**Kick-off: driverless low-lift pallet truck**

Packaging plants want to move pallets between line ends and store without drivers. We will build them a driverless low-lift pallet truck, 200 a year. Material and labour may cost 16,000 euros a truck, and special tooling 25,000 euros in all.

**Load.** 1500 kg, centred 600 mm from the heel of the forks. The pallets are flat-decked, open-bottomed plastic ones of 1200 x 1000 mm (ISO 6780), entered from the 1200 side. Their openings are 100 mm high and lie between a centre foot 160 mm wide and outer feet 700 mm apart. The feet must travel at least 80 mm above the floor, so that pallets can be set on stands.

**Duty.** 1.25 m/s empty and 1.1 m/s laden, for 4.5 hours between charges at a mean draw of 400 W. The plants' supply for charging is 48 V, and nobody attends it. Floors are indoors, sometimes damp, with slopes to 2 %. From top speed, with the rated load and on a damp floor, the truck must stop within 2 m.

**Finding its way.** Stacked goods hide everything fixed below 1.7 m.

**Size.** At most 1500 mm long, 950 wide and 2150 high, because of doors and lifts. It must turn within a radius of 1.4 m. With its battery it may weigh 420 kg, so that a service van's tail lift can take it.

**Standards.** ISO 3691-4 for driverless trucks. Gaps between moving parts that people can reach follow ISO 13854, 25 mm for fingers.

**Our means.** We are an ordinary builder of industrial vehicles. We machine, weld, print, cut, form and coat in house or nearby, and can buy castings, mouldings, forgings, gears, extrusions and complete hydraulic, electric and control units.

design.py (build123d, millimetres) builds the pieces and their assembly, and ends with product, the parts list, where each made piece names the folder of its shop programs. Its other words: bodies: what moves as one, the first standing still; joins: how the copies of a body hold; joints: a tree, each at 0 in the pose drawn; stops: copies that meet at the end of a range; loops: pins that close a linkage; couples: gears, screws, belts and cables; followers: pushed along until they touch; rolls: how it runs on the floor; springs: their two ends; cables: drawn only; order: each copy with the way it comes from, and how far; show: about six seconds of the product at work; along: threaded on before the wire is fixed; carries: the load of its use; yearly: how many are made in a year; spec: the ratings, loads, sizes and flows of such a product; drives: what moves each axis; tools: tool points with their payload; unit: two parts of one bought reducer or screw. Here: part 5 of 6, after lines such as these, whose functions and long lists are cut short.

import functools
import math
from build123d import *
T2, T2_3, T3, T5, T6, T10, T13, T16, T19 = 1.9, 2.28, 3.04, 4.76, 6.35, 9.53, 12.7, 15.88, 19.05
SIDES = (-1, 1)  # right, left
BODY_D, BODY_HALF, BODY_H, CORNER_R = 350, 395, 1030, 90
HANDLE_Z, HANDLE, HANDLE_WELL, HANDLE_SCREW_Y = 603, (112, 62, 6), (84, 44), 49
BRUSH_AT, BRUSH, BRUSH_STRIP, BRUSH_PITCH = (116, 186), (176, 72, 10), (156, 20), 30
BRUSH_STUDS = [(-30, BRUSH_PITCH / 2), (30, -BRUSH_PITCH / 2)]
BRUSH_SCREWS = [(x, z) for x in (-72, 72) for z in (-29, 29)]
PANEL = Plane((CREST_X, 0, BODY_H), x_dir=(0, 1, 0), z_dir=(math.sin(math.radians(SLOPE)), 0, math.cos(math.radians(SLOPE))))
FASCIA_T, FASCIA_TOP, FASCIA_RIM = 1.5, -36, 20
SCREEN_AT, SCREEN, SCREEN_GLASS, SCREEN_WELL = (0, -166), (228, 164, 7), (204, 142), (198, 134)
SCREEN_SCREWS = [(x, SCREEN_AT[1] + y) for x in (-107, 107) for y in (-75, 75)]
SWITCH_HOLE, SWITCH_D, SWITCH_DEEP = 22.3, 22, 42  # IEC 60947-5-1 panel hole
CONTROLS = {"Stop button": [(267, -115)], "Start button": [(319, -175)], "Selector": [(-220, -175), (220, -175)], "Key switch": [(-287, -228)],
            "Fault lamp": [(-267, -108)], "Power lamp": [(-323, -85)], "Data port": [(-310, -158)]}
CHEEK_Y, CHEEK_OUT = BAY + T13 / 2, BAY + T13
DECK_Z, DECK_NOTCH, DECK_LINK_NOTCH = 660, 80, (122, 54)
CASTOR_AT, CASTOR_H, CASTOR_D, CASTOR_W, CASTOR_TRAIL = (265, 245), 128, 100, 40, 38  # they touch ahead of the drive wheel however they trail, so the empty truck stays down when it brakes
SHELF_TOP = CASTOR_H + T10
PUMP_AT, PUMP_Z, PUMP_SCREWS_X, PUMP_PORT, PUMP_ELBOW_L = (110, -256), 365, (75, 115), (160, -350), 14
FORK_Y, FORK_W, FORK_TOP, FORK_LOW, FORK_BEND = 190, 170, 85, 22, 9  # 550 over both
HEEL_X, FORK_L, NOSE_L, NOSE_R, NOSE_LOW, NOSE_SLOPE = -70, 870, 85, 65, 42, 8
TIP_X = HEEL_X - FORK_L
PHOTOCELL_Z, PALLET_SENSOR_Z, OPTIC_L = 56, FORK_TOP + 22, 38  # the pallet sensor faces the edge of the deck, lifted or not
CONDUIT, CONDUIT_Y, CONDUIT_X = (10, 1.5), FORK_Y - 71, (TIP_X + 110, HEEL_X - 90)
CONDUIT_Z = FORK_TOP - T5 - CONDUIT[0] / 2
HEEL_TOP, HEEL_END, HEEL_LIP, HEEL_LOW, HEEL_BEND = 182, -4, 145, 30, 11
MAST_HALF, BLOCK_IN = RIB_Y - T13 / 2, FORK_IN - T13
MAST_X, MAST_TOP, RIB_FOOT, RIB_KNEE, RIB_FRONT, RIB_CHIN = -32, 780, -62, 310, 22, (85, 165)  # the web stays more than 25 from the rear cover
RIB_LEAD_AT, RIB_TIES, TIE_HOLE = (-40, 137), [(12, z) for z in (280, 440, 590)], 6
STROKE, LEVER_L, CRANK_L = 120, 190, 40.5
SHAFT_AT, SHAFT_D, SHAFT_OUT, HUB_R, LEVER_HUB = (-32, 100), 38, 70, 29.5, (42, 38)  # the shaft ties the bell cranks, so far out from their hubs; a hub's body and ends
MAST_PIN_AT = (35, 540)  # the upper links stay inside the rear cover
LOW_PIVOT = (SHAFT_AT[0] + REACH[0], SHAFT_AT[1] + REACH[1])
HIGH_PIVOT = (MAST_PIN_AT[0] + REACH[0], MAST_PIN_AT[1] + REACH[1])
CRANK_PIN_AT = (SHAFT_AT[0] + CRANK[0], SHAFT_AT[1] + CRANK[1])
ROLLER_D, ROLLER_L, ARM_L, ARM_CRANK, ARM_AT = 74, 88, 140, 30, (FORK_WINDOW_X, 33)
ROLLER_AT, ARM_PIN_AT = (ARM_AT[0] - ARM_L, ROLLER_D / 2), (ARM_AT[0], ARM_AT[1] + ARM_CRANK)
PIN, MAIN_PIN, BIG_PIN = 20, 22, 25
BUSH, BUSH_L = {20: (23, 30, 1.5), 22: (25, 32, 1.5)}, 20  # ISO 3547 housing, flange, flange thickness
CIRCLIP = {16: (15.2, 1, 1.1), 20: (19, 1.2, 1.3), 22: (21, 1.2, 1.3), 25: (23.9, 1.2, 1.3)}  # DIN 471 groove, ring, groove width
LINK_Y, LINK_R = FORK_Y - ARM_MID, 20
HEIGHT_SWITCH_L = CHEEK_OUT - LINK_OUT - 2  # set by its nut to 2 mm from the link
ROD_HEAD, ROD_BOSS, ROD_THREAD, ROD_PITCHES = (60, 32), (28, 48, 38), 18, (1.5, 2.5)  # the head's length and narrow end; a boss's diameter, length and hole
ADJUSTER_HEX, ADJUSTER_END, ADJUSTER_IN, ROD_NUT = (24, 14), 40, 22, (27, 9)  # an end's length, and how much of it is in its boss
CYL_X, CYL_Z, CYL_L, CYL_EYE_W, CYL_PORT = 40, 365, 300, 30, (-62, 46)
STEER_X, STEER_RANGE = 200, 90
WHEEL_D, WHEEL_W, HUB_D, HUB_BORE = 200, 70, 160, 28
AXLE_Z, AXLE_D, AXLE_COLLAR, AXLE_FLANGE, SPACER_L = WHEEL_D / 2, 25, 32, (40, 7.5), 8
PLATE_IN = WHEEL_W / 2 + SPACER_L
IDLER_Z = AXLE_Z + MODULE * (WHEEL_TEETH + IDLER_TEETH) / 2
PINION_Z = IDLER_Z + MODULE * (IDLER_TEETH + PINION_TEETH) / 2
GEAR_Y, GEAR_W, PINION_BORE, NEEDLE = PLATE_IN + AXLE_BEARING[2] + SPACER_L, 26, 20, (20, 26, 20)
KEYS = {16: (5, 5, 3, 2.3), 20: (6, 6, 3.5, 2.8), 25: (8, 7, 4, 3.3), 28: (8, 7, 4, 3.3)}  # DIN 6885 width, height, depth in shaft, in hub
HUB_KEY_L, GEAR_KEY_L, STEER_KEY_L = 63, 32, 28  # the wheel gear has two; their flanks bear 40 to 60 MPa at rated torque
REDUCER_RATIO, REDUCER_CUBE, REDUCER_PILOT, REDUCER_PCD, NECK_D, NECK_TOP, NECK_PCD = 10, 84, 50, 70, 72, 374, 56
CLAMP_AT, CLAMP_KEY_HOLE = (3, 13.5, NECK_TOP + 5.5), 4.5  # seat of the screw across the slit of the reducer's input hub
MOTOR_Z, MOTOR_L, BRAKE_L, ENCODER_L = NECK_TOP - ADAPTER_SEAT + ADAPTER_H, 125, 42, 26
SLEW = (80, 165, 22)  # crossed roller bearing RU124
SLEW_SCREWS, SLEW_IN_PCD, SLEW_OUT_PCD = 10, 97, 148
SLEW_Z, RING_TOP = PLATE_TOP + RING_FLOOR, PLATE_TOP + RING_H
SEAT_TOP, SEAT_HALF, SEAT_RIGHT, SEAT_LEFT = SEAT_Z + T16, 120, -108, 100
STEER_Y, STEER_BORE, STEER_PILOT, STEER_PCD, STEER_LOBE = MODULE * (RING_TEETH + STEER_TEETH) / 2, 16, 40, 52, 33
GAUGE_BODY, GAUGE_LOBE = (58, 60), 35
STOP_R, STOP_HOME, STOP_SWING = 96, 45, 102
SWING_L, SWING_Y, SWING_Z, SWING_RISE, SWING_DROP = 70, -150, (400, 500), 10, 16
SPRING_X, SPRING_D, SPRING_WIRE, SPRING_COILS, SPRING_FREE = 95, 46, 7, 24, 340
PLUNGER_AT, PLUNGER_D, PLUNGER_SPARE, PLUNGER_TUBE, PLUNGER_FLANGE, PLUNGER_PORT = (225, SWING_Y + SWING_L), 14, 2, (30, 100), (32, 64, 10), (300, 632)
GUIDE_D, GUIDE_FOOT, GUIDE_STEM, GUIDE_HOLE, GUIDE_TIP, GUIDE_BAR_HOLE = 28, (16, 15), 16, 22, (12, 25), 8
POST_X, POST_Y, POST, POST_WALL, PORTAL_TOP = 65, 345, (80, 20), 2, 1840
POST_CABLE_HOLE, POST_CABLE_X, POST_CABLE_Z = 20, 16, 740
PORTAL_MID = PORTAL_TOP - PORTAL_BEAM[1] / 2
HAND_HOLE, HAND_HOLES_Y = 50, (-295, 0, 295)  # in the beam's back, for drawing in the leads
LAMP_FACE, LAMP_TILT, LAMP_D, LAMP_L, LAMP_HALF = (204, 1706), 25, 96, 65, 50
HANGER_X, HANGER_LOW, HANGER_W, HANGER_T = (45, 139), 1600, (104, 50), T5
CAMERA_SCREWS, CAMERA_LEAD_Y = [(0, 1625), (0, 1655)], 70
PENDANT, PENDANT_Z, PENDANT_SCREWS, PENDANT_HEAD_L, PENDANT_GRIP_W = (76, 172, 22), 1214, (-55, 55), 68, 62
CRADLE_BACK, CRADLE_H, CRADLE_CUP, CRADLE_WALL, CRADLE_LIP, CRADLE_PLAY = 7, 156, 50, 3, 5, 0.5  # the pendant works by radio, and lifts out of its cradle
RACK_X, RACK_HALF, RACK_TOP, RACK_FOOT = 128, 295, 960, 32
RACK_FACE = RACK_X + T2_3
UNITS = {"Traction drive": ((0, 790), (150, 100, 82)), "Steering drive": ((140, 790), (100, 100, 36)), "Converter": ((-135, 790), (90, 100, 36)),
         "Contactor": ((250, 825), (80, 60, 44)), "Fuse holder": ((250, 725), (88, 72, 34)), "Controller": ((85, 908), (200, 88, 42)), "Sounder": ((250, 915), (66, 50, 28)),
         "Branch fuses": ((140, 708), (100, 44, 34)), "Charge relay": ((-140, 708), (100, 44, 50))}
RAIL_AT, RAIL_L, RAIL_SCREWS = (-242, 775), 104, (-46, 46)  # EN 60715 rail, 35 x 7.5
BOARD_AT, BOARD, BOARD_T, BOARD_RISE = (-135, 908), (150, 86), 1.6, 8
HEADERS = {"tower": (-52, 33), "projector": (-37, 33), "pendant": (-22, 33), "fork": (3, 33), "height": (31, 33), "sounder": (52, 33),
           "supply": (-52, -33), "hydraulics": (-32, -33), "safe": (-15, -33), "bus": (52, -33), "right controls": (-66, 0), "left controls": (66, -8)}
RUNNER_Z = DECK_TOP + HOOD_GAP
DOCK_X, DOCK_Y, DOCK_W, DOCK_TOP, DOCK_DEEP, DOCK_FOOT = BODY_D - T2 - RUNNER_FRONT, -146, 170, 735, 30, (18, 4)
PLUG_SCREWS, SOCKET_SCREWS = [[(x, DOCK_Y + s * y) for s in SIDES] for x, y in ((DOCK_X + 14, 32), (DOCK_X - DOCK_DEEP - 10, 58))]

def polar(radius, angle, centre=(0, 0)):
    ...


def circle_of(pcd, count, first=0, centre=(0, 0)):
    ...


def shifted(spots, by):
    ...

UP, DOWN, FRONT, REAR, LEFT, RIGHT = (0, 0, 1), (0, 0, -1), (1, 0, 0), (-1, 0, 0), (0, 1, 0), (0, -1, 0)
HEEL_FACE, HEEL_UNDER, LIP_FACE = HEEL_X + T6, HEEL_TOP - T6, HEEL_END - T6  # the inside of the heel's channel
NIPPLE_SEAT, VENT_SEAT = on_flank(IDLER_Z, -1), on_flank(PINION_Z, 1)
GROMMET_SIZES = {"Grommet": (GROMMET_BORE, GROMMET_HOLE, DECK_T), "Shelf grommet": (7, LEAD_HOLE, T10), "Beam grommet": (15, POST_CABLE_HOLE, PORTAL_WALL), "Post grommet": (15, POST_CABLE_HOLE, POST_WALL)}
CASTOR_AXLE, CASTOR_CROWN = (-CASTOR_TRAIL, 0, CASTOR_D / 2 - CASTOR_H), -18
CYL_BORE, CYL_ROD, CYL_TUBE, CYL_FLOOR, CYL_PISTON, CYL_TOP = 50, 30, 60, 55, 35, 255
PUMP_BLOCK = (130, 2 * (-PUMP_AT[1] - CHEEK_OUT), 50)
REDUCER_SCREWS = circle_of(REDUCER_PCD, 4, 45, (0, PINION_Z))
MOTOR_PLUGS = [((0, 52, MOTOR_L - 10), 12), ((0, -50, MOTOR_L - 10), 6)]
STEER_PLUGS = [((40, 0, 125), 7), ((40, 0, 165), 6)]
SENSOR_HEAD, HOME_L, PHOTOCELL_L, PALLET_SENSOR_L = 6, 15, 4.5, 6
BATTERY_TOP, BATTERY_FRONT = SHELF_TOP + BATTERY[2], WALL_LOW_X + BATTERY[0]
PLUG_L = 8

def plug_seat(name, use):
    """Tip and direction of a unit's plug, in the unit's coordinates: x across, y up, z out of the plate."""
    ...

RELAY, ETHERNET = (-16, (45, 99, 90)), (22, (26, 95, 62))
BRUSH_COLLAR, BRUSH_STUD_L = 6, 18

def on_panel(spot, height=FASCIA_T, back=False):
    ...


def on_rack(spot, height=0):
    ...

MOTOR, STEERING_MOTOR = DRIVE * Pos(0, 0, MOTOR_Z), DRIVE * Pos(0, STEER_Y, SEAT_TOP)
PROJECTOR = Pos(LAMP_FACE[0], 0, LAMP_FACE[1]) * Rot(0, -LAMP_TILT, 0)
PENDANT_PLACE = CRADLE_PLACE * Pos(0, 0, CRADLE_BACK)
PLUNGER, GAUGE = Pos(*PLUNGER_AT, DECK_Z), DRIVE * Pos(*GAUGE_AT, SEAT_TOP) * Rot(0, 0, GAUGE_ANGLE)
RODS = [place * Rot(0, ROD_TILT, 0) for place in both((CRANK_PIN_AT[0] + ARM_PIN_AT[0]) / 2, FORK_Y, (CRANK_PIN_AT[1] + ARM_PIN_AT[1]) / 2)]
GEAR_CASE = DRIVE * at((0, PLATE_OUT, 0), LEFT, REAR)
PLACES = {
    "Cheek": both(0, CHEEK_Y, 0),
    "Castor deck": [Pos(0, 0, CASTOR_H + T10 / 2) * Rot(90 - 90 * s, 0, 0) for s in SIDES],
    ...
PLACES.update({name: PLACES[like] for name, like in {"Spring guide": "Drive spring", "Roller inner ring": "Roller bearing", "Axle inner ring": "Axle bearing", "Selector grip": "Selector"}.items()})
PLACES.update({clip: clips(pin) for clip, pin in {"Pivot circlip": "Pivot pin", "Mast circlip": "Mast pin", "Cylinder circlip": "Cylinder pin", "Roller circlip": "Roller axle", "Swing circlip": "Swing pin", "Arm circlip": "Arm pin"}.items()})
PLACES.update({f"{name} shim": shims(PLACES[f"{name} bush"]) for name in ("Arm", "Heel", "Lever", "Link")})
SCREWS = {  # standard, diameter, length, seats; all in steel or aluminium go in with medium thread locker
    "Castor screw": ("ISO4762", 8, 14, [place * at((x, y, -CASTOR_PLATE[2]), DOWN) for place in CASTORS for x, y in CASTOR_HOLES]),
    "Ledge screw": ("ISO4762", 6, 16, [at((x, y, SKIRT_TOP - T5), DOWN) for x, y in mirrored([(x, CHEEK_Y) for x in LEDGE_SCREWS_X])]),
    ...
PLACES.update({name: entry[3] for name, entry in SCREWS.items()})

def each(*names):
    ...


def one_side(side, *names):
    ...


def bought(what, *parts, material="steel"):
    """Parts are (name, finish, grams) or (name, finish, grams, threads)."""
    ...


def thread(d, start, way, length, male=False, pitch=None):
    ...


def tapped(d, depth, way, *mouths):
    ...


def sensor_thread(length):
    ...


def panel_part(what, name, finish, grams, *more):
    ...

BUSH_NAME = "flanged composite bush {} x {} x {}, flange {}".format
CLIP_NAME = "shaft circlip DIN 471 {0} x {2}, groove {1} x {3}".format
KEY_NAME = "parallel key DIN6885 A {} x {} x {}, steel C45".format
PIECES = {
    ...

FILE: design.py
    **bought("thin hexagon nut ISO 8675, M18 x 1.5", ("Head lock nut", "zinc steel", 29, [thread(ROD_THREAD, (0, 0, 0), UP, ROD_NUT[1], pitch=ROD_PITCHES[0])])),
    **bought("thin hexagon nut ISO 4035, M18", ("Rod lock nut", "zinc steel", 29, [thread(ROD_THREAD, (0, 0, 0), UP, ROD_NUT[1], pitch=ROD_PITCHES[1])])),
    **bought("rotary shaft seal 40 x 52 x 5, type AS, nbr", ("Shaft seal", "black rubber", 9), material="rubber"),
    **bought("gear case vent valve M6, opens at 0.1 bar", ("Vent valve", "brass", 4, [thread(6, (0, 0, 0), DOWN, 6, True)]), material="brass"),
    **bought("shim ring 20 x 28 x 0.5, steel, DIN 988", ("Roller shim", "bright steel", 1.2)),
    **bought("shim ring 20 x 28 x 1, steel, DIN 988", ("Lever shim", "bright steel", 2.4), ("Link shim", "bright steel", 2.4)),
    **bought("shim ring 22 x 30 x 1, steel, DIN 988", ("Arm shim", "bright steel", 2.6), ("Heel shim", "bright steel", 2.6)),
    **bought("hardened thrust washer AS2035, 20 x 35 x 1", ("Thrust washer", "bright steel", 5)),
    **bought("dowel pin with internal thread ISO 8735, 6 m6 x 30", ("Idle plate dowel", "bright steel", 6)),
    **bought("grease nipple M6, DIN 71412 A, straight", ("Grease nipple", "zinc steel", 3.1, [thread(6, (0, 0, 0), DOWN, 5.5, True)])),
    **bought("barbed blanking plug, hole 50, wall 3", ("Blanking plug", "black rubber", 8), material="rubber"),
    **bought("drawn cup needle bearing HK2020, 20 x 26 x 20", ("Needle bearing", "bright steel", 19)),
    **{name: entry for d, length, grams, names in ((PIN, BUSH_L, 18, ("Lever bush", "Link bush", "Crank bush", "Rod bush")), (PIN, 16.5, 16, ("Swing bush",)), (MAIN_PIN, BUSH_L, 20, ("Arm bush", "Heel bush")))
       for name, entry in bought(BUSH_NAME(d, BUSH[d][0], length, BUSH[d][1]), *[(n, "tin-plated steel", grams) for n in names], material="mild steel strip with sintered bronze and PTFE lining").items()},
    **{name: {**entry, "flexible": True} for d, grams, names in ((20, 1.3, ("Pivot", "Mast", "Roller", "Swing", "Idler", "Pinion")), (22, 1.5, ("Arm",)), (25, 1.9, ("Cylinder", "Axle", "Wheel")), (16, 0.7, ("Steering",)))
       for name, entry in bought(CLIP_NAME(d, *CIRCLIP[d]), *[(n + " circlip", "blackened spring steel", grams) for n in names], material="spring steel").items()},
    **{name: bought(KEY_NAME(*KEYS[d][:2], length), (name, "bright steel", grams), material="steel C45")[name]
       for name, d, length, grams in (("Hub key", HUB_BORE, HUB_KEY_L, 27), ("Gear key", AXLE_D, GEAR_KEY_L, 13), ("Pinion key", PINION_BORE, GEAR_KEY_L, 9), ("Steering key", STEER_BORE, STEER_KEY_L, 5))},
    **{name: bought(f"barbed push-in cable grommet, hole {hole}, bore {bore}, wall {panel:g}", (name, "black rubber", grams), material="rubber")[name]
       for (name, (bore, hole, panel)), grams in zip(GROMMET_SIZES.items(), (14, 1.5, 2, 2))},
    **bought("blind rivet nut M6, flat head, sheet 0.5-3, steel", ("Rivet nut", "zinc steel", 4.3, [thread(6, (0, 0, -7.5), DOWN, 6.5)])),
    **bought("panel ring nut M22 x 1.5", ("Ring nut", "black plastic", 2, [thread(SWITCH_D, (0, 0, 0), UP, 5)]), material="PA6"),
    **bought("pressure-sensitive safety edge 22 x 36, EPDM, self-adhesive, 24 V two-wire", ("Bumper", "black rubber", 900), material="rubber EPDM"),
    **bought("heavy swivel castor, top plate 125 x 105, 100 x 40 polyurethane, 300 kg", ("Castor plate", "zinc steel", 680), ("Castor fork", "zinc steel", 560), ("Castor wheel", "#8a2a1e plastic", 950)),
    **bought("pallet truck load roller 74 x 88, polyurethane on steel, seats for 6204", ("Load roller", "#8a2a1e plastic", 950)),
    **bought("drive wheel 200 x 70, polyurethane cast on an iron centre, bore 28 H7 with keyway, 1000 kg", ("Wheel centre", "grey paint", 5200), ("Tyre", "#8a2a1e plastic", 950), material="cast iron"),
    **bought("hydraulic cylinder 50/30 x 120, single-acting, eye ends for 25 mm pins, burst valve, breather, 180 bar", ("Cylinder barrel", "grey paint", 3100), ("Cylinder rod", "chrome", 1900)),
    **bought("hydraulic plunger cylinder 14 x 30, single-acting, flange mounted, damping orifice, 180 bar", ("Plunger barrel", "blackened steel", 535), ("Plunger", "chrome", 130)),
    **bought("hydraulic power pack 48 V 800 W, 4.2 l/min, 1.5 l tank, check, relief (100 bar) and 24 V lowering valve, two service ports, motor contactor",
             ("Power pack", "dark grey paint", 11500, tapped(8, 16, RIGHT, *[(x - PUMP_AT[0], PUMP_BLOCK[1] / 2, 0) for x in PUMP_SCREWS_X]))),
    **bought("bolted crossed roller bearing 80 x 165 x 22, static 50.9 kN", ("Slewing outer ring", "ground steel", 1479),
             ("Slewing inner ring", "ground steel", 1121, tapped(5, SLEW[2], DOWN, *[(x, y, SLEW[2]) for x, y in circle_of(SLEW_IN_PCD, SLEW_SCREWS)])), material="bearing steel"),
    **bought("servo gear motor 48 V 200 W, 3000 rpm, planetary reducer 40:1, 23 N m, absolute encoder",
             ("Steering motor", "black paint", 2500, tapped(5, 13, UP, *[(x, y, 0) for x, y in circle_of(STEER_PCD, 4, 45)])), ("Steering shaft", "bright steel", 200)),
    **bought("safety slewing encoder 24 V 2 W, multiturn absolute, two channels, PL d, with its measuring gear of module 3 and 14 teeth",
             ("Steering encoder", "aluminium", 380), ("Measuring gear", "bright steel", 210), material="aluminium"),
    **bought("right-angle planetary reducer 10:1, 100 N m, size 84, input with clamping hub for a 19 mm shaft",
             ("Reducer case", "aluminium", 4300, tapped(6, 15, RIGHT, *[(x, PLATE_IN, z) for x, z in REDUCER_SCREWS]) + tapped(5, 14, DOWN, *[(x, y, NECK_TOP) for x, y in circle_of(NECK_PCD, 4)])),
             ("Reducer input", "bright steel", 420, tapped(4, 8, REAR, (-0.6, *CLAMP_AT[1:]))), ("Reducer output", "bright steel", 450)),
    **bought("servo motor 48 V 1000 W, 3000 rpm, 3500 at most, 3.2 N m, 80 flange, with 24 V spring-applied brake of 4 N m and safety encoder with two outlets",
             ("Traction motor", "black paint", 2500), ("Traction rotor", "bright steel", 1100), ("Traction brake", "zinc steel", 650), ("Traction encoder", "red plastic", 120)),
    **bought("lithium iron phosphate battery 48 V 40 Ah, with protection board that wakes on a charger at its poles, thermistor and CAN, 120 A", ("Battery", "#24408e paint", 26000)),
    **bought("safety laser scanner 24 V 4 W, 270 degrees, switched protective fields to 3 m, warning fields", ("Low scanner", "black plastic", 300), material="PC"),
    **bought("diffuse photoelectric sensor M12 x 1, 24 V PNP", ("Photocell", "chrome", 30, sensor_thread(PHOTOCELL_L)), ("Pallet sensor", "chrome", 30, sensor_thread(PALLET_SENSOR_L))),
    **bought("inductive sensor M12 x 1, 4 mm range, 24 V PNP", ("Height switch", "chrome", 25, sensor_thread(HEIGHT_SWITCH_L)), ("Home sensor", "chrome", 20, sensor_thread(HOME_L))),
    **bought("servo drive 48 V, 30 A rated, 80 A peak, CANopen, safe torque off, brake output", ("Traction drive", "dark grey paint", 1200), material="aluminium"),
    **bought("servo drive 48 V, 8 A rated, 20 A peak, CANopen, safe torque off", ("Steering drive", "dark grey paint", 420), material="aluminium"),
    **bought("DC converter 48 V to 24 V 240 W, with remote on/off input", ("Converter", "aluminium", 480), material="aluminium"),
    **bought("DC contactor 48 V 125 A, 24 V coil, with mirror contact and precharge", ("Contactor", "black plastic", 380), material="PBT"),
    **bought("fuse holder with minus bar, 60 A slow main fuse, 60 A and 25 A charging fuses and 10 A control fuse, 58 V", ("Fuse holder", "black plastic", 220), material="PBT"),
    **bought("fuse block with minus bar, 40 A, 30 A and 10 A, 58 V", ("Branch fuses", "black plastic", 150), material="PBT"),
    **bought("charger-sensing relay 58 V 50 A, 24 V enable", ("Charge relay", "black plastic", 320), material="PBT"),
    **bought("docking connector, plug half: 2 x 70 A, 2 x 40 A, 24 signal pins, 3 Ethernet, 1 coax", ("Hood plug", "grey plastic", 340, tapped(5, 12, UP, *[(x, y, RUNNER_Z + T5) for x, y in PLUG_SCREWS])), material="PC"),
    **bought("docking connector, finger-safe socket half, floating 2 mm: 2 x 70 A, 2 x 40 A, 24 signal pins, 3 Ethernet, 1 coax", ("Hood socket", "grey plastic", 380), material="PC"),
    **bought("navigation controller 24 V 18 W, Wi-Fi, Ethernet, CAN", ("Controller", "aluminium", 950), material="aluminium"),
    **bought("voice sounder 24 V 3 W", ("Sounder", "black plastic", 80), material="ABS"),
    **bought("top-hat rail EN 60715, 35 x 7.5 x 96", ("Rail", "zinc steel", 32)),
    **bought("configurable safety relay 24 V 6 W, PL e: 20 safe inputs with edge monitoring, 2 inputs for safety encoders, 4 safe relay outputs of 3 A, 8 signal outputs, Ethernet, with rail clip", ("Safety relay", "yellow plastic", 330), material="PA6"),
    **bought("Ethernet switch 24 V 3 W, five ports, with rail clip", ("Ethernet switch", "grey plastic", 150), material="PA6"),
    **bought("navigation laser scanner 24 V 10 W, 360 degrees", ("Scanner base", "#3a3438 paint", 650), ("Scanner head", "#d0102c plastic", 200), material="aluminium"),
    **bought("red line projector lamp 24 V 10 W", ("Projector", "black paint", 520, [thread(8, (0, s * LAMP_HALF, 40), (0, -s, 0), 14) for s in SIDES]), ("Projector lens", "#ff4d6d plastic", 45), material="aluminium"),
    **bought("LED signal tower 24 V 3 W, three colours", ("Signal tower", "#2c2226 plastic", 220), ("Tower lens", "#5cff7a plastic", 70), material="PC"),
    **bought("depth camera 24 V 4 W, Ethernet", ("Camera", "black paint", 190, tapped(4, 9, FRONT, *[(HANGER_X[1], y, z) for y, z in CAMERA_SCREWS])), material="aluminium"),

    **bought("charging cradle 24 V 3 W for the pendant, with its safety radio receiver, CAN and two safe contacts",
             ("Pendant cradle", "black plastic", 130, tapped(4, CRADLE_BACK, UP, *[(0, y, 0) for y in PENDANT_SCREWS])), material="ABS"),
    **bought("cordless hand pendant with display, hold-to-run keys and its own protected cell", ("Pendant", "#d9b8b0 plastic", 240),
             ("Pendant display", "#5a0c14 plastic", 10), ("Pendant keypad", "#d8b64a plastic", 12), material="ABS"),
    **bought("touch screen 10 inch, 24 V 8 W, with M4 brass inserts", ("Touch screen", "#3c3f4c plastic", 850, tapped(4, 6, UP, *[(x, y - SCREEN_AT[1], 0) for x, y in SCREEN_SCREWS])), ("Screen glass", "#e6fbff plastic", 110), material="ABS"),
    **panel_part("latching mushroom emergency stop for a 22 mm hole, compact body, 2 NC", "Stop button", "black plastic", 42, ("Stop head", "red plastic", 14)),
    **panel_part("push button 22 mm, momentary, 1 NO, lit 24 V", "Start button", "chrome", 35, ("Start lens", "#8dffd0 plastic", 3)),
    **panel_part("signal lamp 22 mm, LED, 24 V, red", "Fault lamp", "black plastic", 18, ("Fault lens", "#ff2048 plastic", 4)),
    **panel_part("signal lamp 22 mm, LED, 24 V, white", "Power lamp", "chrome", 18, ("Power lens", "white plastic", 2)),
    **panel_part("selector switch 22 mm, 2 positions, 1 NO", "Selector", "chrome", 35, ("Selector grip", "black plastic", 4)),
    **panel_part("key switch 22 mm, 2 positions, 1 NO", "Key switch", "chrome", 45, ("Switch key", "bright steel", 12)),
    **panel_part("Ethernet panel socket 22 mm with hinged lid", "Data port", "light grey plastic", 22),
    **panel_part("Ethernet panel socket 22 mm with cap", "Service socket", "#8fb89c plastic", 30, ("Service cap", "black plastic", 2)),
    **panel_part("finger-safe charging socket 22 mm, 48 V 20 A, with pilot contact and cap", "Charge socket", "#14589c plastic", 35),
    **panel_part("low-profile Wi-Fi aerial, 22 mm stud", "Aerial", "black plastic", 90),
    **bought("recessed pull handle 112 x 62", ("Hood handle", "#dfe6d8 paint", 190, tapped(4, 5, UP, *[(s * HANDLE_SCREW_Y, 0, 0) for s in SIDES])), material="zinc"),
    **bought("charging contact plate 48 V 50 A, two poles", ("Brush block", "white plastic", 150, tapped(4, 9, UP, *[(x, y, 0) for x, y in BRUSH_SCREWS])), ("Brush strip", "#7a4520 copper", 120, [thread(8, (*BRUSH_STUDS[0], -BRUSH_STUD_L), UP, 14, True)]), material="PA6"),
}
for name, material in {"Tyre": "polyurethane", "Reducer case": "aluminium", "Scanner head": "PC", "Projector lens": "PC", "Screen glass": "glass", "Switch key": "steel", "Measuring gear": "steel", "Brush strip": "copper"}.items():
    PIECES[name]["material"] = material  # parts that differ from the rest of their unit
PIECES["Spring guide"]["threads"] = [thread(GUIDE_FOOT[0], (0, 0, -4), DOWN, GUIDE_FOOT[1] - 4, True)]
PIECES["Seat"]["threads"] = tapped(GUIDE_FOOT[0], T16, DOWN, *[(s * SPRING_X, 0, T16) for s in SIDES])
for name, side, pitch in zip(("Head boss", "Rod boss"), (1, -1), ROD_PITCHES):
    PIECES[name]["threads"] = [thread(ROD_THREAD, (0, 0, 0), DOWN, ROD_BOSS[2] - 2 * pitch, pitch=pitch)]
    PIECES["Rod adjuster"].setdefault("threads", []).append(thread(ROD_THREAD, (0, 0, side * (ADJUSTER_HEX[1] / 2 + 4)), (0, 0, side), ADJUSTER_END - 4, True, pitch))

HAND = {-1: "right", 1: "left"}
BODIES = {
    "chassis": [],
    "lever": each("Lever shaft", "Lever hub", "Bell crank", "Outer crank", "Lever bush", "Crank bush", "Heel bush", "Lever shim", "Heel shim"),
    "fork frame": each("Heel", "Fork", "Fork conduit", "Nose cap", "Nose band", "Pivot block", "Heel cheek", "Heel floor", "Mast rib", "Mast web", "Head beam", "Arm pin", "Arm circlip",
                       "Mast pin", "Mast circlip", "Photocell", "Pallet sensor")
    + ["Cylinder lug-3", "Cylinder lug-4", "Cylinder pin-2", "Cylinder circlip-2"],
    "barrel": each("Cylinder barrel"), "ram": each("Cylinder rod"), "plunger": each("Plunger"), "pendant": each("Pendant", "Pendant display", "Pendant keypad"),
    "lower swing link": one_side(-1, "Swing tube", "Swing web", "Swing bush"), "upper swing link": one_side(1, "Swing tube", "Swing web", "Swing bush"),
    "seat": each("Seat", "Seat upright", "Spring guide", "Guide washer", "Guide nut", "Bearing collar", "Slewing inner ring", "Inner ring screw", "Steering motor", "Steering screw", "Stop screw", "Home sensor", "Pinion guard", "Guard screw",
                 "Steering encoder", "Encoder screw")
    + ["Swing pin-2", "Swing pin-4", "Swing circlip-2", "Swing circlip-4"],
    "steering pinion": each("Steering shaft", "Steering pinion", "Steering key", "Steering circlip"), "measuring gear": each("Measuring gear"),
    "turntable": each("Steering gear", "Slewing outer ring", "Outer ring screw", "Stop dog", "Gear plate", "Idle plate", "Plate screw", "Idle plate screw", "Plate dowel", "Idle plate dowel", "Gear case", "Case screw", "Grease nipple",
                      "Idle plate washer", "Vent valve", "Shaft seal",
                      "Axle bearing", "Idler pin", "Thrust washer", "Idler circlip", "Reducer case", "Reducer screw", "Motor adapter", "Adapter screw", "Traction motor", "Traction brake", "Traction encoder", "Motor screw"),
    "drive wheel": each("Wheel axle", "Wheel centre", "Tyre", "Hub key", "Wheel gear", "Gear key", "Axle circlip", "Wheel circlip", "Axle spacer", "Axle inner ring"),
    "idler": each("Idler gear", "Needle bearing"), "drive pinion": each("Reducer output", "Drive pinion", "Pinion key", "Pinion circlip"), "traction rotor": each("Traction rotor", "Reducer input", "Hub screw"),
    **{f"{hand} {body}": one_side(s, *names) for s, hand in HAND.items() for body, names in {
        "upper link": ("Upper link", "Link bush", "Link shim"), "push rod": ("Push rod", "Rod head", "Head boss", "Rod boss", "Rod adjuster", "Head lock nut", "Rod lock nut", "Rod eye", "Rod pin", "Rod set screw"),
        "roller arm": ("Arm plate", "Arm tie", "Arm bush", "Arm shim", "Rod bush", "Roller axle", "Roller circlip", "Roller inner ring", "Roller shim"),
        "roller": ("Load roller", "Roller bearing"), "castor": ("Castor fork",), "castor wheel": ("Castor wheel",)}.items()},
}


def joined(how, base, *others):
    return [[other, base, how] for other in others]


def paired(how, these, those):
    """Each copy of these with its share of those."""
    these, those = each(these), each(those)
    return [[copy, those[k * len(those) // len(these)], how] for k, copy in enumerate(these)]


JOINS = [  # welds are MIG, but for the TIG seams of the hood and the conduits
    *joined("weld", "Rear wall-1", *each("Cheek", "Castor deck", "Top deck")), *paired("weld", "Castor deck", "Cheek"), *paired("weld", "Pivot boss", "Cheek"),
    *[join for cheek in each("Cheek") for join in joined("weld", cheek, "Top deck-1", "Front tie-1", "Cylinder beam-1")],
    ["Hood stay-1", "Top deck-1", "weld"], *joined("weld", "Cheek-1", *each("Swing lug")), *joined("weld", "Cylinder beam-1", *one_side(-1, "Cylinder lug")),
    *joined("weld", "Skirt-1", *each("Ledge", "Skirt tab")), ["Bumper-1", "Skirt-1", "glue"], *joined("weld", "Hood wall-1", "Hood top-1", "Hood runner-1"), ["Fascia-1", "Hood top-1", "glue"],
    *joined("weld", "Heel-1", *each("Fork", "Heel cheek", "Heel floor", "Mast rib", "Mast web")), *[join for root in ("Heel cheek", "Mast rib") for other in ("Fork", "Heel floor") for join in paired("weld", root, other)],
    *paired("weld", "Nose cap", "Fork"), *paired("weld", "Nose band", "Nose cap"),
    *paired("weld", "Nose band", "Fork"), *paired("weld", "Fork conduit", "Fork"), *paired("weld", "Pivot block", "Fork"), *[join for rib in each("Mast rib") for join in joined("weld", rib, "Mast web-1", "Head beam-1")],
    *[[block, tongue, "weld"] for block, tongue in zip(each("Pivot block"), ("Heel cheek-1", "Mast rib-1", "Mast rib-2", "Heel cheek-2"))],
    *joined("weld", "Head beam-1", *one_side(1, "Cylinder lug")), *joined("weld", "Lever shaft-1", *each("Bell crank")), *paired("weld", "Bell crank", "Lever hub"), *paired("weld", "Outer crank", "Lever hub"),
    *[[eye, flat, "weld"] for s in SIDES for eye, flat in zip(one_side(s, "Rod eye"), one_side(s, "Rod head", "Push rod"))], *paired("weld", "Head boss", "Rod head"), *paired("weld", "Rod boss", "Push rod"),
    *paired("weld", "Arm plate", "Arm tie"), *paired("weld", "Swing tube", "Swing web"), *joined("weld", "Seat-1", *each("Seat upright")),
    *[join for s, name in ((-1, "Right post-1"), (1, "Left post-1")) for join in joined("weld", name, "Portal beam-1", *one_side(s, "Post cap", "Post foot"))],
    *joined("weld", "Portal beam-1", "Scanner plate-1", "Hanger-1"), ["Number plate-1", "Right post-1", "glue"], ["Number plate-2", "Portal beam-1", "glue"],
    *paired("press", "Lever bush", "Bell crank"), *paired("press", "Link bush", "Upper link"), *paired("press", "Arm bush", "Arm plate"), *paired("press", "Rod bush", "Arm plate"),
    *paired("press", "Heel bush", "Lever hub"), *paired("press", "Swing bush", "Swing tube"), *paired("press", "Roller bearing", "Load roller"),
    *[[bush, crank, "press"] for bush, crank in zip(each("Crank bush"), ("Bell crank-1", "Outer crank-1", "Bell crank-2", "Outer crank-2"))],
    *joined("press", "Gear plate-1", "Axle bearing-2", "Shaft seal-1"), *joined("press", "Wheel axle-1", *each("Axle inner ring")),
    ["Idler pin-1", "Gear plate-1", "press"], ["Needle bearing-1", "Idler gear-1", "press"], ["Traction rotor-1", "Reducer input-1", "clamp"],
    *joined("press", "Steering gear-1", *each("Plate dowel")), *joined("press", "Rear cover-1", *each("Cover nut")), *joined("press", "Hood top-1", *each("Frame nut")),
    *joined("press", "Electrical plate-1", *each("Standoff", "Unit nut")), *joined("crimp", "Portal beam-1", *each("Rivet nut")), *joined("clamp", "Rail-1", "Safety relay-1", "Ethernet switch-1"), *joined("snap", "Top deck-1", *each("Grommet")),
    ["Shelf grommet-1", "Castor deck-1", "snap"], *joined("snap", "Portal beam-1", *each("Beam grommet", "Blanking plug")), *joined("snap", "Right post-1", *one_side(-1, "Post grommet")), *joined("snap", "Left post-1", *one_side(1, "Post grommet")),
    *[[pad, base, "glue"] for pad, base in zip(each("Hood pad"), each("Hood stay", "Battery stay", "Front tie", "Hood stay", "Battery stay") + 3 * each("Rear cover"))], *joined("glue", "Hood runner-1", *each("Hood glide")),
    ["Service cap-1", "Service socket-1", "press"], *joined("glue", "Pendant-1", "Pendant display-1", "Pendant keypad-1"),
    ["Tower lens-1", "Signal tower-1", "press"],  # the lamp's own bayonet
]


def hinge(name, on, moves, point, axis=LEFT, **more):
    return {"name": name, "type": "hinge", "on": on, "moves": moves, "at": list(point), "axis": list(axis), **more}


def on_axis(spot, y=0):
    return [spot[0], y, spot[1]]


SWING_RANGE = [math.degrees(math.asin(travel / SWING_L)) for travel in (-SWING_DROP, SWING_RISE)]
PLUNGER_RANGE = [-SWING_DROP - PLUNGER_SPARE, SWING_RISE + PLUNGER_SPARE]
JOINTS = [
    hinge("cylinder foot", "chassis", "barrel", (CYL_X, 0, CYL_Z)),
    {"name": "lift", "type": "slide", "on": "barrel", "moves": "ram", "at": [CYL_X, 0, CYL_Z + CYL_TOP], "axis": list(UP), "range": [0, STROKE]},
    hinge("lever", "chassis", "lever", on_axis(LOW_PIVOT)), hinge("heel", "lever", "fork frame", on_axis(SHAFT_AT)),
    hinge("suspension", "chassis", "lower swing link", (STEER_X, SWING_Y, SWING_Z[0]), FRONT, range=SWING_RANGE),
    hinge("seat", "lower swing link", "seat", (STEER_X, SWING_Y + SWING_L, SWING_Z[0]), FRONT, range=[-angle for angle in SWING_RANGE[::-1]]),
    hinge("upper swing link", "chassis", "upper swing link", (STEER_X, SWING_Y, SWING_Z[1]), FRONT, range=SWING_RANGE),
    {"name": "wheel pressure", "type": "slide", "on": "chassis", "moves": "plunger", "at": [*PLUNGER_AT, DECK_Z - PLUNGER_TUBE[1]], "axis": list(UP), "range": PLUNGER_RANGE},
    {"name": "pendant", "type": "slide", "on": "chassis", "moves": "pendant", "at": list(PENDANT_PLACE.position), "axis": list(UP), "range": [0, CRADLE_CUP], "loose": True},
    hinge("steering", "seat", "turntable", (STEER_X, 0, SLEW_Z + SLEW[2] / 2), UP, range=[-STEER_RANGE, STEER_RANGE]),
    hinge("steering pinion", "seat", "steering pinion", (STEER_X, STEER_Y, SEAT_TOP), UP), hinge("measuring gear", "seat", "measuring gear", GAUGE.position, UP),
    hinge("traction", "turntable", "drive wheel", (STEER_X, 0, AXLE_Z)), hinge("idler", "turntable", "idler", (STEER_X, GEAR_Y + GEAR_W / 2, IDLER_Z)),
    hinge("drive pinion", "turntable", "drive pinion", (STEER_X, PLATE_IN, PINION_Z)), hinge("traction rotor", "turntable", "traction rotor", (STEER_X, 0, MOTOR_Z), UP),
    *[joint for s, hand in HAND.items() for joint in (
        hinge(f"{hand} upper link", "chassis", f"{hand} upper link", on_axis(HIGH_PIVOT, s * LINK_Y)),
        hinge(f"{hand} push rod", "lever", f"{hand} push rod", on_axis(CRANK_PIN_AT, s * FORK_Y)),
        hinge(f"{hand} roller arm", "fork frame", f"{hand} roller arm", on_axis(ARM_AT, s * FORK_Y)),
        hinge(f"{hand} roller", f"{hand} roller arm", f"{hand} roller", on_axis(ROLLER_AT, s * FORK_Y)),
        hinge(f"{hand} castor", "chassis", f"{hand} castor", (CASTOR_AT[0], s * CASTOR_AT[1], CASTOR_H + CASTOR_CROWN), UP),
        hinge(f"{hand} castor wheel", f"{hand} castor", f"{hand} castor wheel", (CASTOR_AT[0] - CASTOR_TRAIL, s * CASTOR_AT[1], CASTOR_D / 2)))],
]
LOOPS = [
    {"between": ["ram", "fork frame"], "at": [CYL_X, 0, CYL_Z + CYL_L], "axis": list(LEFT)},
    {"between": ["upper swing link", "seat"], "at": [STEER_X, SWING_Y + SWING_L, SWING_Z[1]], "axis": list(FRONT)},
    *[{"between": [f"{hand} upper link", "fork frame"], "at": on_axis(MAST_PIN_AT, s * LINK_Y), "axis": list(LEFT)} for s, hand in HAND.items()],
    *[{"between": [f"{hand} push rod", f"{hand} roller arm"], "at": on_axis(ARM_PIN_AT, s * FORK_Y), "axis": list(LEFT)} for s, hand in HAND.items()],
]


def put(way, travel, *copies):
    return {"put": list(copies), "from": list(way), "travel": travel}


def fit(name, travel=None, only=None):
    """Puts a piece's copies in from their own +z; those that come the same way go in one step."""
    ways = {}
    for copy, place in zip(each(name), PLACES[name]):
        if only is None or copy in only:
            ways.setdefault(tuple(round(v, 6) + 0 for v in place.z_axis.direction), []).append(copy)
    return [put(way, travel or SCREWS[name][2] + 2, *copies) for way, copies in ways.items()]


def fit_side(side, name, travel=None):
    return fit(name, travel, one_side(side, name))


def group(name, first, *steps):
    return {"group": name, "steps": [{"put": first if isinstance(first, list) else [first]}, *steps]}


def bearing(name, inner, k, travel):
    return put(PLACES[name][k].z_axis.direction, travel, f"{name}-{k + 1}", f"{inner}-{k + 1}")


ALONG_ROD = RODS[0].x_axis.direction


def linkage_side(s):
    hand, (first, second) = HAND[s], one_side(s, "Arm plate")
    return [
        group(f"{hand} rod head", *one_side(s, "Rod head"), put(FRONT, 30, one_side(s, "Rod eye")[0]), *fit_side(s, "Head boss", 20)),
        group(f"{hand} adjuster", *one_side(s, "Rod adjuster"), put(ALONG_ROD, ADJUSTER_END, *one_side(s, "Head lock nut")), put(-ALONG_ROD, ADJUSTER_END, *one_side(s, "Rod lock nut"))),
        group(f"{hand} rod", *one_side(s, "Push rod"), put(REAR, 30, one_side(s, "Rod eye")[1]), *fit_side(s, "Rod boss", 20), put(ALONG_ROD, 30, f"@{hand} adjuster"), put(ALONG_ROD, 30, f"@{hand} rod head")),
        group(f"{hand} roller", *one_side(s, "Load roller"), *[bearing("Roller bearing", "Roller inner ring", k + s + 1, 16) for k in (0, 1)], *fit_side(s, "Roller shim", 5)),
        group(f"{hand} arm", *one_side(s, "Arm tie"), put(RIGHT, 20, first), put(LEFT, 20, second), *fit_side(s, "Arm bush", 22), *fit_side(s, "Rod bush", 22),
              put(DOWN, 70, f"@{hand} roller"), *fit_side(s, "Roller axle", 140), *fit_side(s, "Roller circlip", 6), *fit_side(s, "Arm shim", 5)),
        group(f"{hand} link", *one_side(s, "Upper link"), *fit_side(s, "Link bush", 22), *fit_side(s, "Link shim", 5)),
        group(f"{hand} cranks", *one_side(s, "Lever hub"), put((0, -s, 0), 25, *one_side(s, "Bell crank")), put((0, s, 0), 25, *one_side(s, "Outer crank"))),
    ]


def swing_link(s, name):
    near, far = one_side(s, "Swing tube")
    return group(name, *one_side(s, "Swing web"), put(RIGHT, 20, near), put(LEFT, 20, far), *fit_side(s, "Swing bush", 18))


OUT = tuple(PANEL.z_dir)
SWITCHES = [("Stop button", "Stop head"), ("Start button", "Start lens"), ("Fault lamp", "Fault lens"), ("Power lamp", "Power lens"), ("Key switch", "Switch key"), ("Data port",)]
LATE_UNITS = list(UNITS)[-2:]  # they stand over the electrical plate's own screws, and go on after it
LATE_SCREWS = each("Unit screw")[2 * (len(UNITS) - len(LATE_UNITS)):2 * len(UNITS)]
ORDER = [
    {"put": ["Cheek-1"]}, put(LEFT, 20, *each("Swing lug")),
    group("cylinder beam", "Cylinder beam-1", put(UP, 40, *one_side(-1, "Cylinder lug"))), put(LEFT, 20, "@cylinder beam"), put(LEFT, 20, "Cheek-2"),
    *fit("Pivot boss", 40), put(REAR, 20, "Rear wall-1"), put(FRONT, 20, "Front tie-1"), put(RIGHT, 20, "Castor deck-1"), put(LEFT, 20, "Castor deck-2"), put(UP, 50, "Top deck-1"),
    put(RIGHT, 20, "Hood stay-1"), put(UP, 20, *each("Grommet", "Shelf grommet")),
    put(FRONT, 260, "Power pack-1"), *fit("Pump screw"), *fit("Height switch", 20), put(DOWN, 20, "Plunger barrel-1", "Plunger-1"), *fit("Plunger screw"),
    *[put(DOWN, 30, *one_side(s, "Castor plate", "Castor fork", "Castor wheel")) for s in SIDES], *fit("Castor screw"),
    swing_link(-1, "lower swing link"), swing_link(1, "upper swing link"), put(LEFT, 50, "@lower swing link"), put(LEFT, 50, "@upper swing link"),
    *fit("Swing pin", 155, ("Swing pin-1", "Swing pin-3")), *fit("Swing circlip", 6, ("Swing circlip-1", "Swing circlip-3")),
    group("gear plate", "Gear plate-1", put(LEFT, 22, "Idler pin-1"), bearing("Axle bearing", "Axle inner ring", 1, 24), put(RIGHT, 8, "Shaft seal-1"),
          put(RIGHT, 60, *each("Reducer case", "Reducer input", "Reducer output")), *fit("Reducer screw")),
    group("idler", "Idler gear-1", put(LEFT, 25, "Needle bearing-1")),
    group("steering motor", ["Steering motor-1", "Steering shaft-1"], put(LEFT, 8, "Steering key-1")),
    group("seat", "Seat-1", put(UP, 20, *each("Seat upright")), put(UP, 60, "@steering motor"), *fit("Steering screw"), *fit("Stop screw"), put(UP, 20, "Home sensor-1"),
          put(DOWN, 38, "Steering pinion-1"), put(DOWN, 6, "Steering circlip-1")),
    group("drive", "Wheel axle-1", put(UP, 10, "Hub key-1"), put(LEFT, 60, "@gear plate"), *fit("Gear key", 5), *fit("Pinion key", 5),
          put(UP, 80, "Steering gear-1"), *fit("Plate dowel", 30), *fit("Plate screw"),
          put(RIGHT, 100, "Wheel centre-1", "Tyre-1"), put(RIGHT, 30, "Axle spacer-1"), put(RIGHT, 20, "Axle bearing-1", "Axle inner ring-1"), put(RIGHT, 6, "Wheel circlip-1"),
          put(RIGHT, 25, "Idle plate-1"), *fit("Idle plate dowel", 32), *fit("Idle plate washer", 5), *fit("Idle plate screw"),
          put(LEFT, 45, "Wheel gear-1"), put(LEFT, 35, "Thrust washer-1"), put(LEFT, 35, "@idler"), put(LEFT, 8, "Thrust washer-2"), put(LEFT, 45, "Drive pinion-1"),
          put(LEFT, 6, "Axle circlip-1", "Idler circlip-1", "Pinion circlip-1"), put(LEFT, 45, "Gear case-1"), *fit("Case screw"), put((GEAR_CASE * NIPPLE_SEAT).z_axis.direction, 8, "Grease nipple-1"),
          put((GEAR_CASE * VENT_SEAT).z_axis.direction, 8, "Vent valve-1"),
          put(UP, 65, "Slewing outer ring-1", "Slewing inner ring-1"), *fit("Outer ring screw"), *fit("Stop dog"), put(UP, 50, "Bearing collar-1"), put(UP, 75, "@seat"), *fit("Inner ring screw"),
          put(UP, 50, "Steering encoder-1", "Measuring gear-1"), *fit("Encoder screw"),
          put(LEFT, 125, "Pinion guard-1"), *fit("Guard screw"), *fit("Hub screw"), put(UP, 15, "Motor adapter-1"), *fit("Adapter screw"), put(UP, 180, *each("Traction motor", "Traction rotor", "Traction brake", "Traction encoder")), *fit("Motor screw"),
          *fit("Spring guide", 20), *fit("Drive spring", 355), *fit("Spring plate", 70)),
    {"put": ["@drive"], "path": [[0, 0, -142], [16, 0, 0], [0, 0, -560]]},  # it passes ahead of the lever's bosses
    *fit("Swing pin", 155, BODIES["seat"]), *fit("Swing circlip", 6, BODIES["seat"]), *fit("Jack screw", 25), *fit("Jack nut", 22), *fit("Guide washer", 28), *fit("Guide nut", 25),
    put(REAR, 90, "Cylinder barrel-1", "Cylinder rod-1"), *fit_side(-1, "Cylinder pin", 72), *fit_side(-1, "Cylinder circlip", 6),
    *linkage_side(-1), *linkage_side(1),
    group("linkage", "Lever shaft-1", put(RIGHT, 20, "@right cranks"), put(LEFT, 20, "@left cranks"), *fit("Lever bush", 22), *fit("Crank bush", 22), *fit("Heel bush", 22), *fit("Lever shim", 5), *fit("Heel shim", 5),
          put(DOWN, 40, "@right rod"), put(DOWN, 40, "@left rod"), put(DOWN, 70, "@right arm"), put(DOWN, 70, "@left arm"), *fit("Rod pin", 132), *fit("Rod set screw")),
    *[group(f"{hand} fork", *one_side(s, "Fork"), put(DOWN, 70, *one_side(s, "Fork conduit")), put(DOWN, 60, *one_side(s, "Pivot block")), put(REAR, 20, *one_side(s, "Nose band")), put(UP, 20, *one_side(s, "Nose cap"))) for s, hand in HAND.items()],
    group("head", "Head beam-1", put(DOWN, 40, *one_side(1, "Cylinder lug"))),
    group("fork frame", "Heel-1", put(DOWN, 70, "@right fork"), put(DOWN, 70, "@left fork"), put(FRONT, 120, *each("Mast rib")), put(DOWN, 170, *each("Heel cheek")), put(DOWN, 140, *each("Heel floor")),
          put(REAR, 50, "Mast web-1"), put(FRONT, 50, "@head"), *fit("Photocell", 10), put(FRONT, 10, "Pallet sensor-1"), put(DOWN, 170, "@linkage"), *fit("Arm pin", 170), *fit("Arm circlip", 6),
          put(RIGHT, 20, "@right link"), put(LEFT, 20, "@left link"), *fit("Mast pin", 44), *fit("Mast circlip", 6)),
    put(REAR, 260, "@fork frame"), *fit("Pivot pin", 75), *fit("Pivot circlip", 6), {"put": ["Cylinder pin-2"], "path": [[0, 72, 0], [-30, 0, 0], [0, 0, 140]]}, *fit_side(1, "Cylinder circlip", 6),
    *fit("Low scanner", 45), *fit("Low scanner screw"), put(LEFT, 180, "Battery-1"), *fit("Battery screw"), put(LEFT, 20, "Battery stay-1"), *fit("Stay screw"),
    group("skirt", "Skirt-1", put(UP, 20, "Ledge-1"), put(REAR, 30, *each("Skirt tab")), put(FRONT, 400, "Bumper-1")), put(DOWN, 100, "@skirt"), *fit("Ledge screw"), *fit("Skirt screw"),
    group("portal", "Portal beam-1", put(RIGHT, 20, "Right post-1"), put(LEFT, 20, "Left post-1"), put(UP, 20, *each("Post cap")), put(DOWN, 20, *each("Post foot")), put(UP, 20, "Scanner plate-1"), put(DOWN, 20, "Hanger-1"),
          put(UP, 20, "Scanner base-1", "Scanner head-1"), *fit("Scanner screw", 45), put(FRONT, 20, "Camera-1"), *fit("Camera screw"), put(DOWN, 130, "Signal tower-1", "Tower lens-1"), *fit("Tower screw"),
          *fit("Rivet nut", 16), *fit("Beam grommet", 10), *fit("Post grommet", 10, [f"Post grommet-{k}" for k in (1, 2, 5, 6)]),
          *[{"put": [f"Post grommet-{k}"], "path": [[0, -s * (POST_Y - POST[1] / 2 - HAND_HOLES_Y[2]), 0], [-80, 0, 0]]} for s, k in ((-1, 3), (-1, 4), (1, 7), (1, 8))],
          *fit("Blanking plug", 10), *fit("Number plate", 10), put(FRONT, 20, "Lamp yoke-1"), *fit("Yoke screw"), put(FRONT, 120, "Projector-1", "Projector lens-1"), *fit("Projector screw"),
          put(RIGHT, 20, "Pendant cradle-1"), *fit("Pendant screw", 30)),
    put(UP, 50, "@portal"), *fit("Foot screw"),
    group("electrics", "Electrical plate-1", *[{**step, "from": list(REAR)} for step in fit("Standoff", 12)], *fit("Unit nut", 5), put(FRONT, 20, *each(*[name for name in UNITS if name not in LATE_UNITS], "Rail", "IO board")),
          put(RIGHT, 90, "Ethernet switch-1"), put(RIGHT, 60, "Safety relay-1"), *fit("Unit screw", 100, set(each("Unit screw")) - set(LATE_SCREWS)), *fit("Board screw")),
    put(UP, 50, "@electrics"), *fit("Rack screw"), put(FRONT, 60, *each(*LATE_UNITS)), *fit("Unit screw", 100, LATE_SCREWS), put(UP, 20, "Hood socket-1"), *fit("Hood socket screw"),
    group("rear cover", "Rear cover-1", *fit("Cover nut", 5)), {"put": ["@rear cover"], "path": [[0, 0, 120], [-100, 0, 0]]}, *fit("Cover screw"), *fit("Hood pad", 5),
    group("hood", "Hood wall-1", put(REAR, 30, "Hood runner-1"), put(UP, 20, "Hood top-1"), put(REAR, 40, "Hood plug-1"), *fit("Hood plug screw"), *fit("Hood glide", 5),
          *fit("Frame nut", 5), put(OUT, 10, "Fascia-1"), put(OUT, 10, "Screen frame-1"), *fit("Frame screw"),
          put(OUT, 45, "Touch screen-1", "Screen glass-1"), *fit("Screen screw"), *[put(OUT, 50, *each(*names)) for names in SWITCHES],
          *[put(OUT, 50, *one_side(s, "Selector", "Selector grip")) for s in SIDES], put(RIGHT, 50, "Service socket-1"), put(RIGHT, 10, "Service cap-1"), put(RIGHT, 50, "Charge socket-1"), put(UP, 50, "Aerial-1"), *fit("Ring nut", 45),
          put(FRONT, 25, "Hood handle-1"), *fit("Handle screw"), put(RIGHT, 20, "Brush block-1"), *fit("Brush screw"), *fit("Brush strip", 30), *fit("Stud nut", 14)),
    put(FRONT, 400, "@hood"), *fit("Oval washer", 5), *fit("Hood washer", 5), *fit("Top washer", 5), *fit("Hood screw"), *fit("Top screw"), put(UP, CRADLE_CUP, *BODIES["pendant"]),
]


# ---- Cables
def cable(d, *route, finish="black rubber", bend=None):
    """A cable through the corners of its route, each bent round; a name gives the body of the corners that follow it."""
    body, corners = "chassis", []
    for step in route:
        if isinstance(step, str):
            body = step
        else:
            corners.append((body, Vector(step)))
    runs = [b - a for (_, a), (_, b) in zip(corners, corners[1:])]
    turns = [0, *[math.tan(math.radians(a.get_angle(b)) / 2) for a, b in zip(runs, runs[1:])], 0]
    room = [(run.length - 0.5) / max(turns[k] + turns[k + 1], 0.01) for k, run in enumerate(runs)]
    points = [(*corners[0], runs[0])]
    for k, (body, corner) in enumerate(corners[1:-1]):
        leg = max(min(bend or 4 * d, room[k], room[k + 1]) * turns[k + 1], 0.2)
        points += [(body, corner - runs[k].normalized() * leg, runs[k]), (body, corner + runs[k + 1].normalized() * leg, runs[k + 1])]
    points.append((*corners[-1], runs[-1]))
    return {"d": d, "finish": finish, "through": [[body, [round(v, 2) for v in spot], [round(v, 4) for v in way.normalized()]] for body, spot, way in points]}


def plug(name, use, out=0):
    """The point that lies out from a plug's tip."""
    tip, way = plug_seat(name, use)
    return (on_rack(UNITS[name][0]) * Pos(Vector(tip) + Vector(way) * out)).position


def leaving(name, use, out):
    return plug(name, use), plug(name, use, out)


def entering(name, use, out):
    return plug(name, use, out), plug(name, use)


def header(name, out, shift=(0, 0)):
    """The last two corners of a cable that ends on the board."""
    spot = shifted(shifted([HEADERS[name]], BOARD_AT), shift)[0]
    return [on_rack(spot, BOARD_RISE - T2_3 + BOARD_T + rise).position for rise in (out, 0)]


def over_plate(name, lane_x, shift=0):
    """From behind the electrical plate, over its top edge and down to a header of the top row."""
    turn, end = header(name, 30, (shift, 0))
    return (lane_x, end.Y, OVER_Z), (turn.X, end.Y, OVER_Z), turn, end


def behind(name, k=0, out=14):
    """The first two corners of a control's lead."""
    return [on_panel(CONTROLS[name][k], FASCIA_T - SWITCH_DEEP - depth).position for depth in (0, out)]


def down_post(side, x, wider=0):
    return (x, side * (POST_Y + 4), PORTAL_MID + wider), (x, side * (POST_Y + 4), POST_CABLE_Z - wider)


def from_cradle(shift):
    x = POST_X - POST_CABLE_X + shift
    return (x, -POST_Y - POST[1] / 2, PENDANT_Z), (x, 4 - POST_Y, PENDANT_Z), (x, -4 - POST_Y, POST_CABLE_Z)


def up_mast(y):
    return (MAST_LANE, y, HEEL_TOP + 60), (MAST_LANE, y, MAST_TOP + 20), "chassis", (MAST_LANE + 14, y, OVER_Z)


def along_fork(side):
    """From the photocell through the conduit, over the rod, up behind the lever's hub and in through the rib."""
    x, z = RIB_LEAD_AT
    route = [(TIP_X + T5 + OPTIC_L, FORK_Y, PHOTOCELL_Z), (TIP_X + 56, FORK_Y, PHOTOCELL_Z), (TIP_X + 88, CONDUIT_Y, CONDUIT_Z), (CONDUIT_X[1] + 15, CONDUIT_Y, CONDUIT_Z), (HEEL_X - 30, FORK_Y - 25, CONDUIT_Z),
             (HEEL_FACE + 6.5, FORK_Y - 25, CONDUIT_Z), (HEEL_FACE + 6.5, FORK_Y - 25, z - 18), (x, FORK_Y - 37, z), (x, MAST_HALF - 16, z), (HEEL_END - 6, MAST_HALF - 16, HEEL_LIP + 10)]
    return "fork frame", *[(x, side * y, z) for x, y, z in route], *up_mast(side * (MAST_HALF - 3))


def to_plug(y, rise=36):
    """The last two corners of a lead that comes down into the hood's plug."""
    return (DOCK_X + 10, y, DOCK_TOP + rise), (DOCK_X + 10, y, DOCK_TOP)


def from_socket(y, z, x):
    return (DOCK_X - DOCK_DEEP, y, z), (x, y, z)


def round_hood(z, y):
    """A charging lead's way along the inside of the hood, and up into the plug."""
    return (292, STUD_Y, z), (CHARGE_LANE, -325, z), (CHARGE_LANE, y, z), (CHARGE_LANE, y, RUNNER_Z + T5)


def to_relay(lane_x, z, side=1):
    """The last two corners of a lead into the front of the safety relay."""
    return (lane_x, RELAY_Y + side * 14, z), (RELAY_X, RELAY_Y + side * 14, z)


def level(name, use, x):
    """The point straight ahead of a front plug."""
    return plug(name, use, x - plug(name, use).X)


def link(d, x, start, end, finish):
    """From one front plug to another, by way of the plane at x."""
    return cable(d, plug(*start), level(*start, x), level(*end, x), plug(*end), finish=finish)


OVER_Z, MAST_LANE, SWITCH_LANE, CHARGE_LANE = RACK_TOP + 25, 18, CHEEK_OUT + 13, 339
ORANGE, RED, YELLOW, VIOLET, BLACK_LEAD, GREY = "orange rubber", "red rubber", "yellow rubber", "violet rubber", "black rubber", "grey plastic"
SOCKET_X, SOCKET_Z = BATTERY_FRONT - 10, BATTERY_TOP + 12
RELAY_X, RELAY_Y, RELAY_Z = RACK_FACE + 4.5 + RELAY[1][2], RAIL_AT[0] + RELAY[0], [RAIL_AT[1] + s * RELAY[1][1] / 2 for s in SIDES]
SWITCH_X, SWITCH_Y, SWITCH_Z = RACK_FACE + 4.5 + ETHERNET[1][2], RAIL_AT[0] + ETHERNET[0], [RAIL_AT[1] + s * ETHERNET[1][1] / 2 for s in SIDES]
LIDAR_TOP, STUD_Y, BARREL_Y, BARREL_R = SHELF_TOP + 50, BRUSH_STUD_L - 2.5 - BODY_HALF, SWITCH_DEEP - 7 - BODY_HALF, SWITCH_D / 2 - 1
POWER_PLUG, ENCODER_PLUG = [(MOTOR * Pos(spot)).position for spot, _ in MOTOR_PLUGS]
STEER_PLUG, STEER_ENCODER_PLUG = [(STEERING_MOTOR * Pos(spot)).position for spot, _ in STEER_PLUGS]
HOME_PLUG, LAMP_PLUG = Vector(*polar(STOP_R, STOP_HOME, (STEER_X, 0)), SEAT_TOP + SENSOR_HEAD), (PROJECTOR * Pos(0, 0, LAMP_L)).position
SPEED_PLUG, ANGLE_PLUG = (MOTOR * Pos(0, 0, MOTOR_L + BRAKE_L + ENCODER_L + PLUG_L)).position, (GAUGE * Pos(0, 0, GAUGE_BODY[1] + PLUG_L)).position
STUDS, DOCK_ROW = shifted(BRUSH_STUDS, BRUSH_AT), DOCK_TOP - 8

# 48 V rail: battery, 120 A at most -> 60 A slow main fuse -> contactor -> branch fuses, each pole a single core of 16 mm2; the chassis carries no current.
#   40 A, 2 x 6 mm2: traction drive (25 A, 75 A peak) -> traction motor and its 24 V brake (12 mm cable), encoder (6 mm cable); both are torsion cables for 360 deg a metre
#   10 A, 2 x 1.5 mm2: steering drive (5 A, 15 A peak) -> steering motor (7 mm), its encoder (6 mm), home sensor (4 mm)
#   30 A, 2 x 6 mm2: pump motor (24 A) through its own contactor
#   dock charging: contact plate (50 A, 10 mm2) -> charge relay -> 60 A fuse -> battery. The relay closes only while it senses a charger, the controller enables it and current flows,
#     so the strips are dead away from the dock. The controller reads charge and temperature from the battery by CAN
#   hand charging: finger-safe socket (20 A, 2 x 2.5 mm2) -> its own 25 A fuse -> battery, past relay, contactor and key. The charger's voltage wakes a protection board that has cut off,
#     and the socket's pilot contact bars both drives while the plug is in
# 24 V rail: converter, 10 A, behind the 10 A control fuse. The key switch turns it on and off, and with it the truck.
#   safety relay and Ethernet switch (0.9 A). In: stop button (2 NC), start button as reset, bumper, both low scanners' output pairs, the contactor's mirror contact, the charging socket's pilot, the pendant's
#     safe contacts, and a lead of its own from each safety encoder: the traction motor's second outlet, and the slewing encoder on the steering gear.
#     Out: safe torque off of both drives, the brake's 24 V, the contactor's coil, the safe 24 V of lowering valve and pump contactor, and the scanners' choice of field by speed and steering angle.
#     A warning field slows the truck, through the controller. A protective field stops it under power, then torque, brake supply and safe 24 V go off; it starts again by itself 2 s after the field is clear.
#     Stop button and bumper do the same, open the contactor too, and wait for the start button.
#     Only the drive wheel brakes. It bears 2.45 kN empty and 3.67 kN laden; the drive brakes with 1.4 kN (8 % laden) and 2.5 m/s2 at most, the spring brake with 1.0 kN.
#     The relay does not know the load, so every field is long enough for the rated one, on the spring brake alone, a damp floor (grip 0.3), a worn tyre and 2 % downhill. With 0.15 s of delay that is a stop
#     of 1.98 m from 1.1 m/s and 2.53 m from the top speed of 1.25 m/s, in fields of 2.3 and 2.85 m. Forks first it creeps at 0.3 m/s and stops in 0.18 m. Laden, it takes slopes to 3 %, at creep speed
#   controller (1.7 A with its devices): navigation scanner, camera, touch screen, aerial, network; CAN to both drives, the battery and the I/O board
#   I/O board (1.1 A), pallet sensor, height switches, selectors, pendant and the safe 24 V in; signal tower, projector, sounder and panel lamps out; it switches valve and pump contactor (1.1 A) on the safe 24 V
#     The controller bars the lift until the pallet sensor sees the deck's edge, and sounds the sounder for 2 s before it moves the forks or travels forks first
# 5 V rail: regulator on the I/O board, 60 mA, for its microcontroller and CAN transceiver. A TVS array guards the bus at each of the board's two CAN plugs.
# The portal's leads are drawn in bare-ended from its hand holes, and take their plugs afterwards.
# Ties hold the leads to the mast's ribs, the hood and the electrical plate, and a braided sleeve covers those in the portal; both are left out
CABLES = [
    # power
    cable(8, (SOCKET_X, 272, SOCKET_Z), (268, 272, SOCKET_Z), (268, 266, 640), level("Fuse holder", "battery plus", 268), plug("Fuse holder", "battery plus"), finish=RED),
    cable(8, (SOCKET_X, 256, SOCKET_Z), (262, 256, SOCKET_Z), level("Fuse holder", "battery minus", 262), plug("Fuse holder", "battery minus")),
    link(8, 210, ("Fuse holder", "plus"), ("Contactor", "in"), RED), link(8, 208, ("Contactor", "out"), ("Branch fuses", "plus"), RED), link(8, 200, ("Fuse holder", "minus"), ("Branch fuses", "minus"), BLACK_LEAD),
    cable(12, *leaving("Branch fuses", "traction", 49), plug("Traction drive", "supply"), finish=ORANGE),
    link(8, 200, ("Branch fuses", "steering"), ("Steering drive", "supply"), ORANGE),
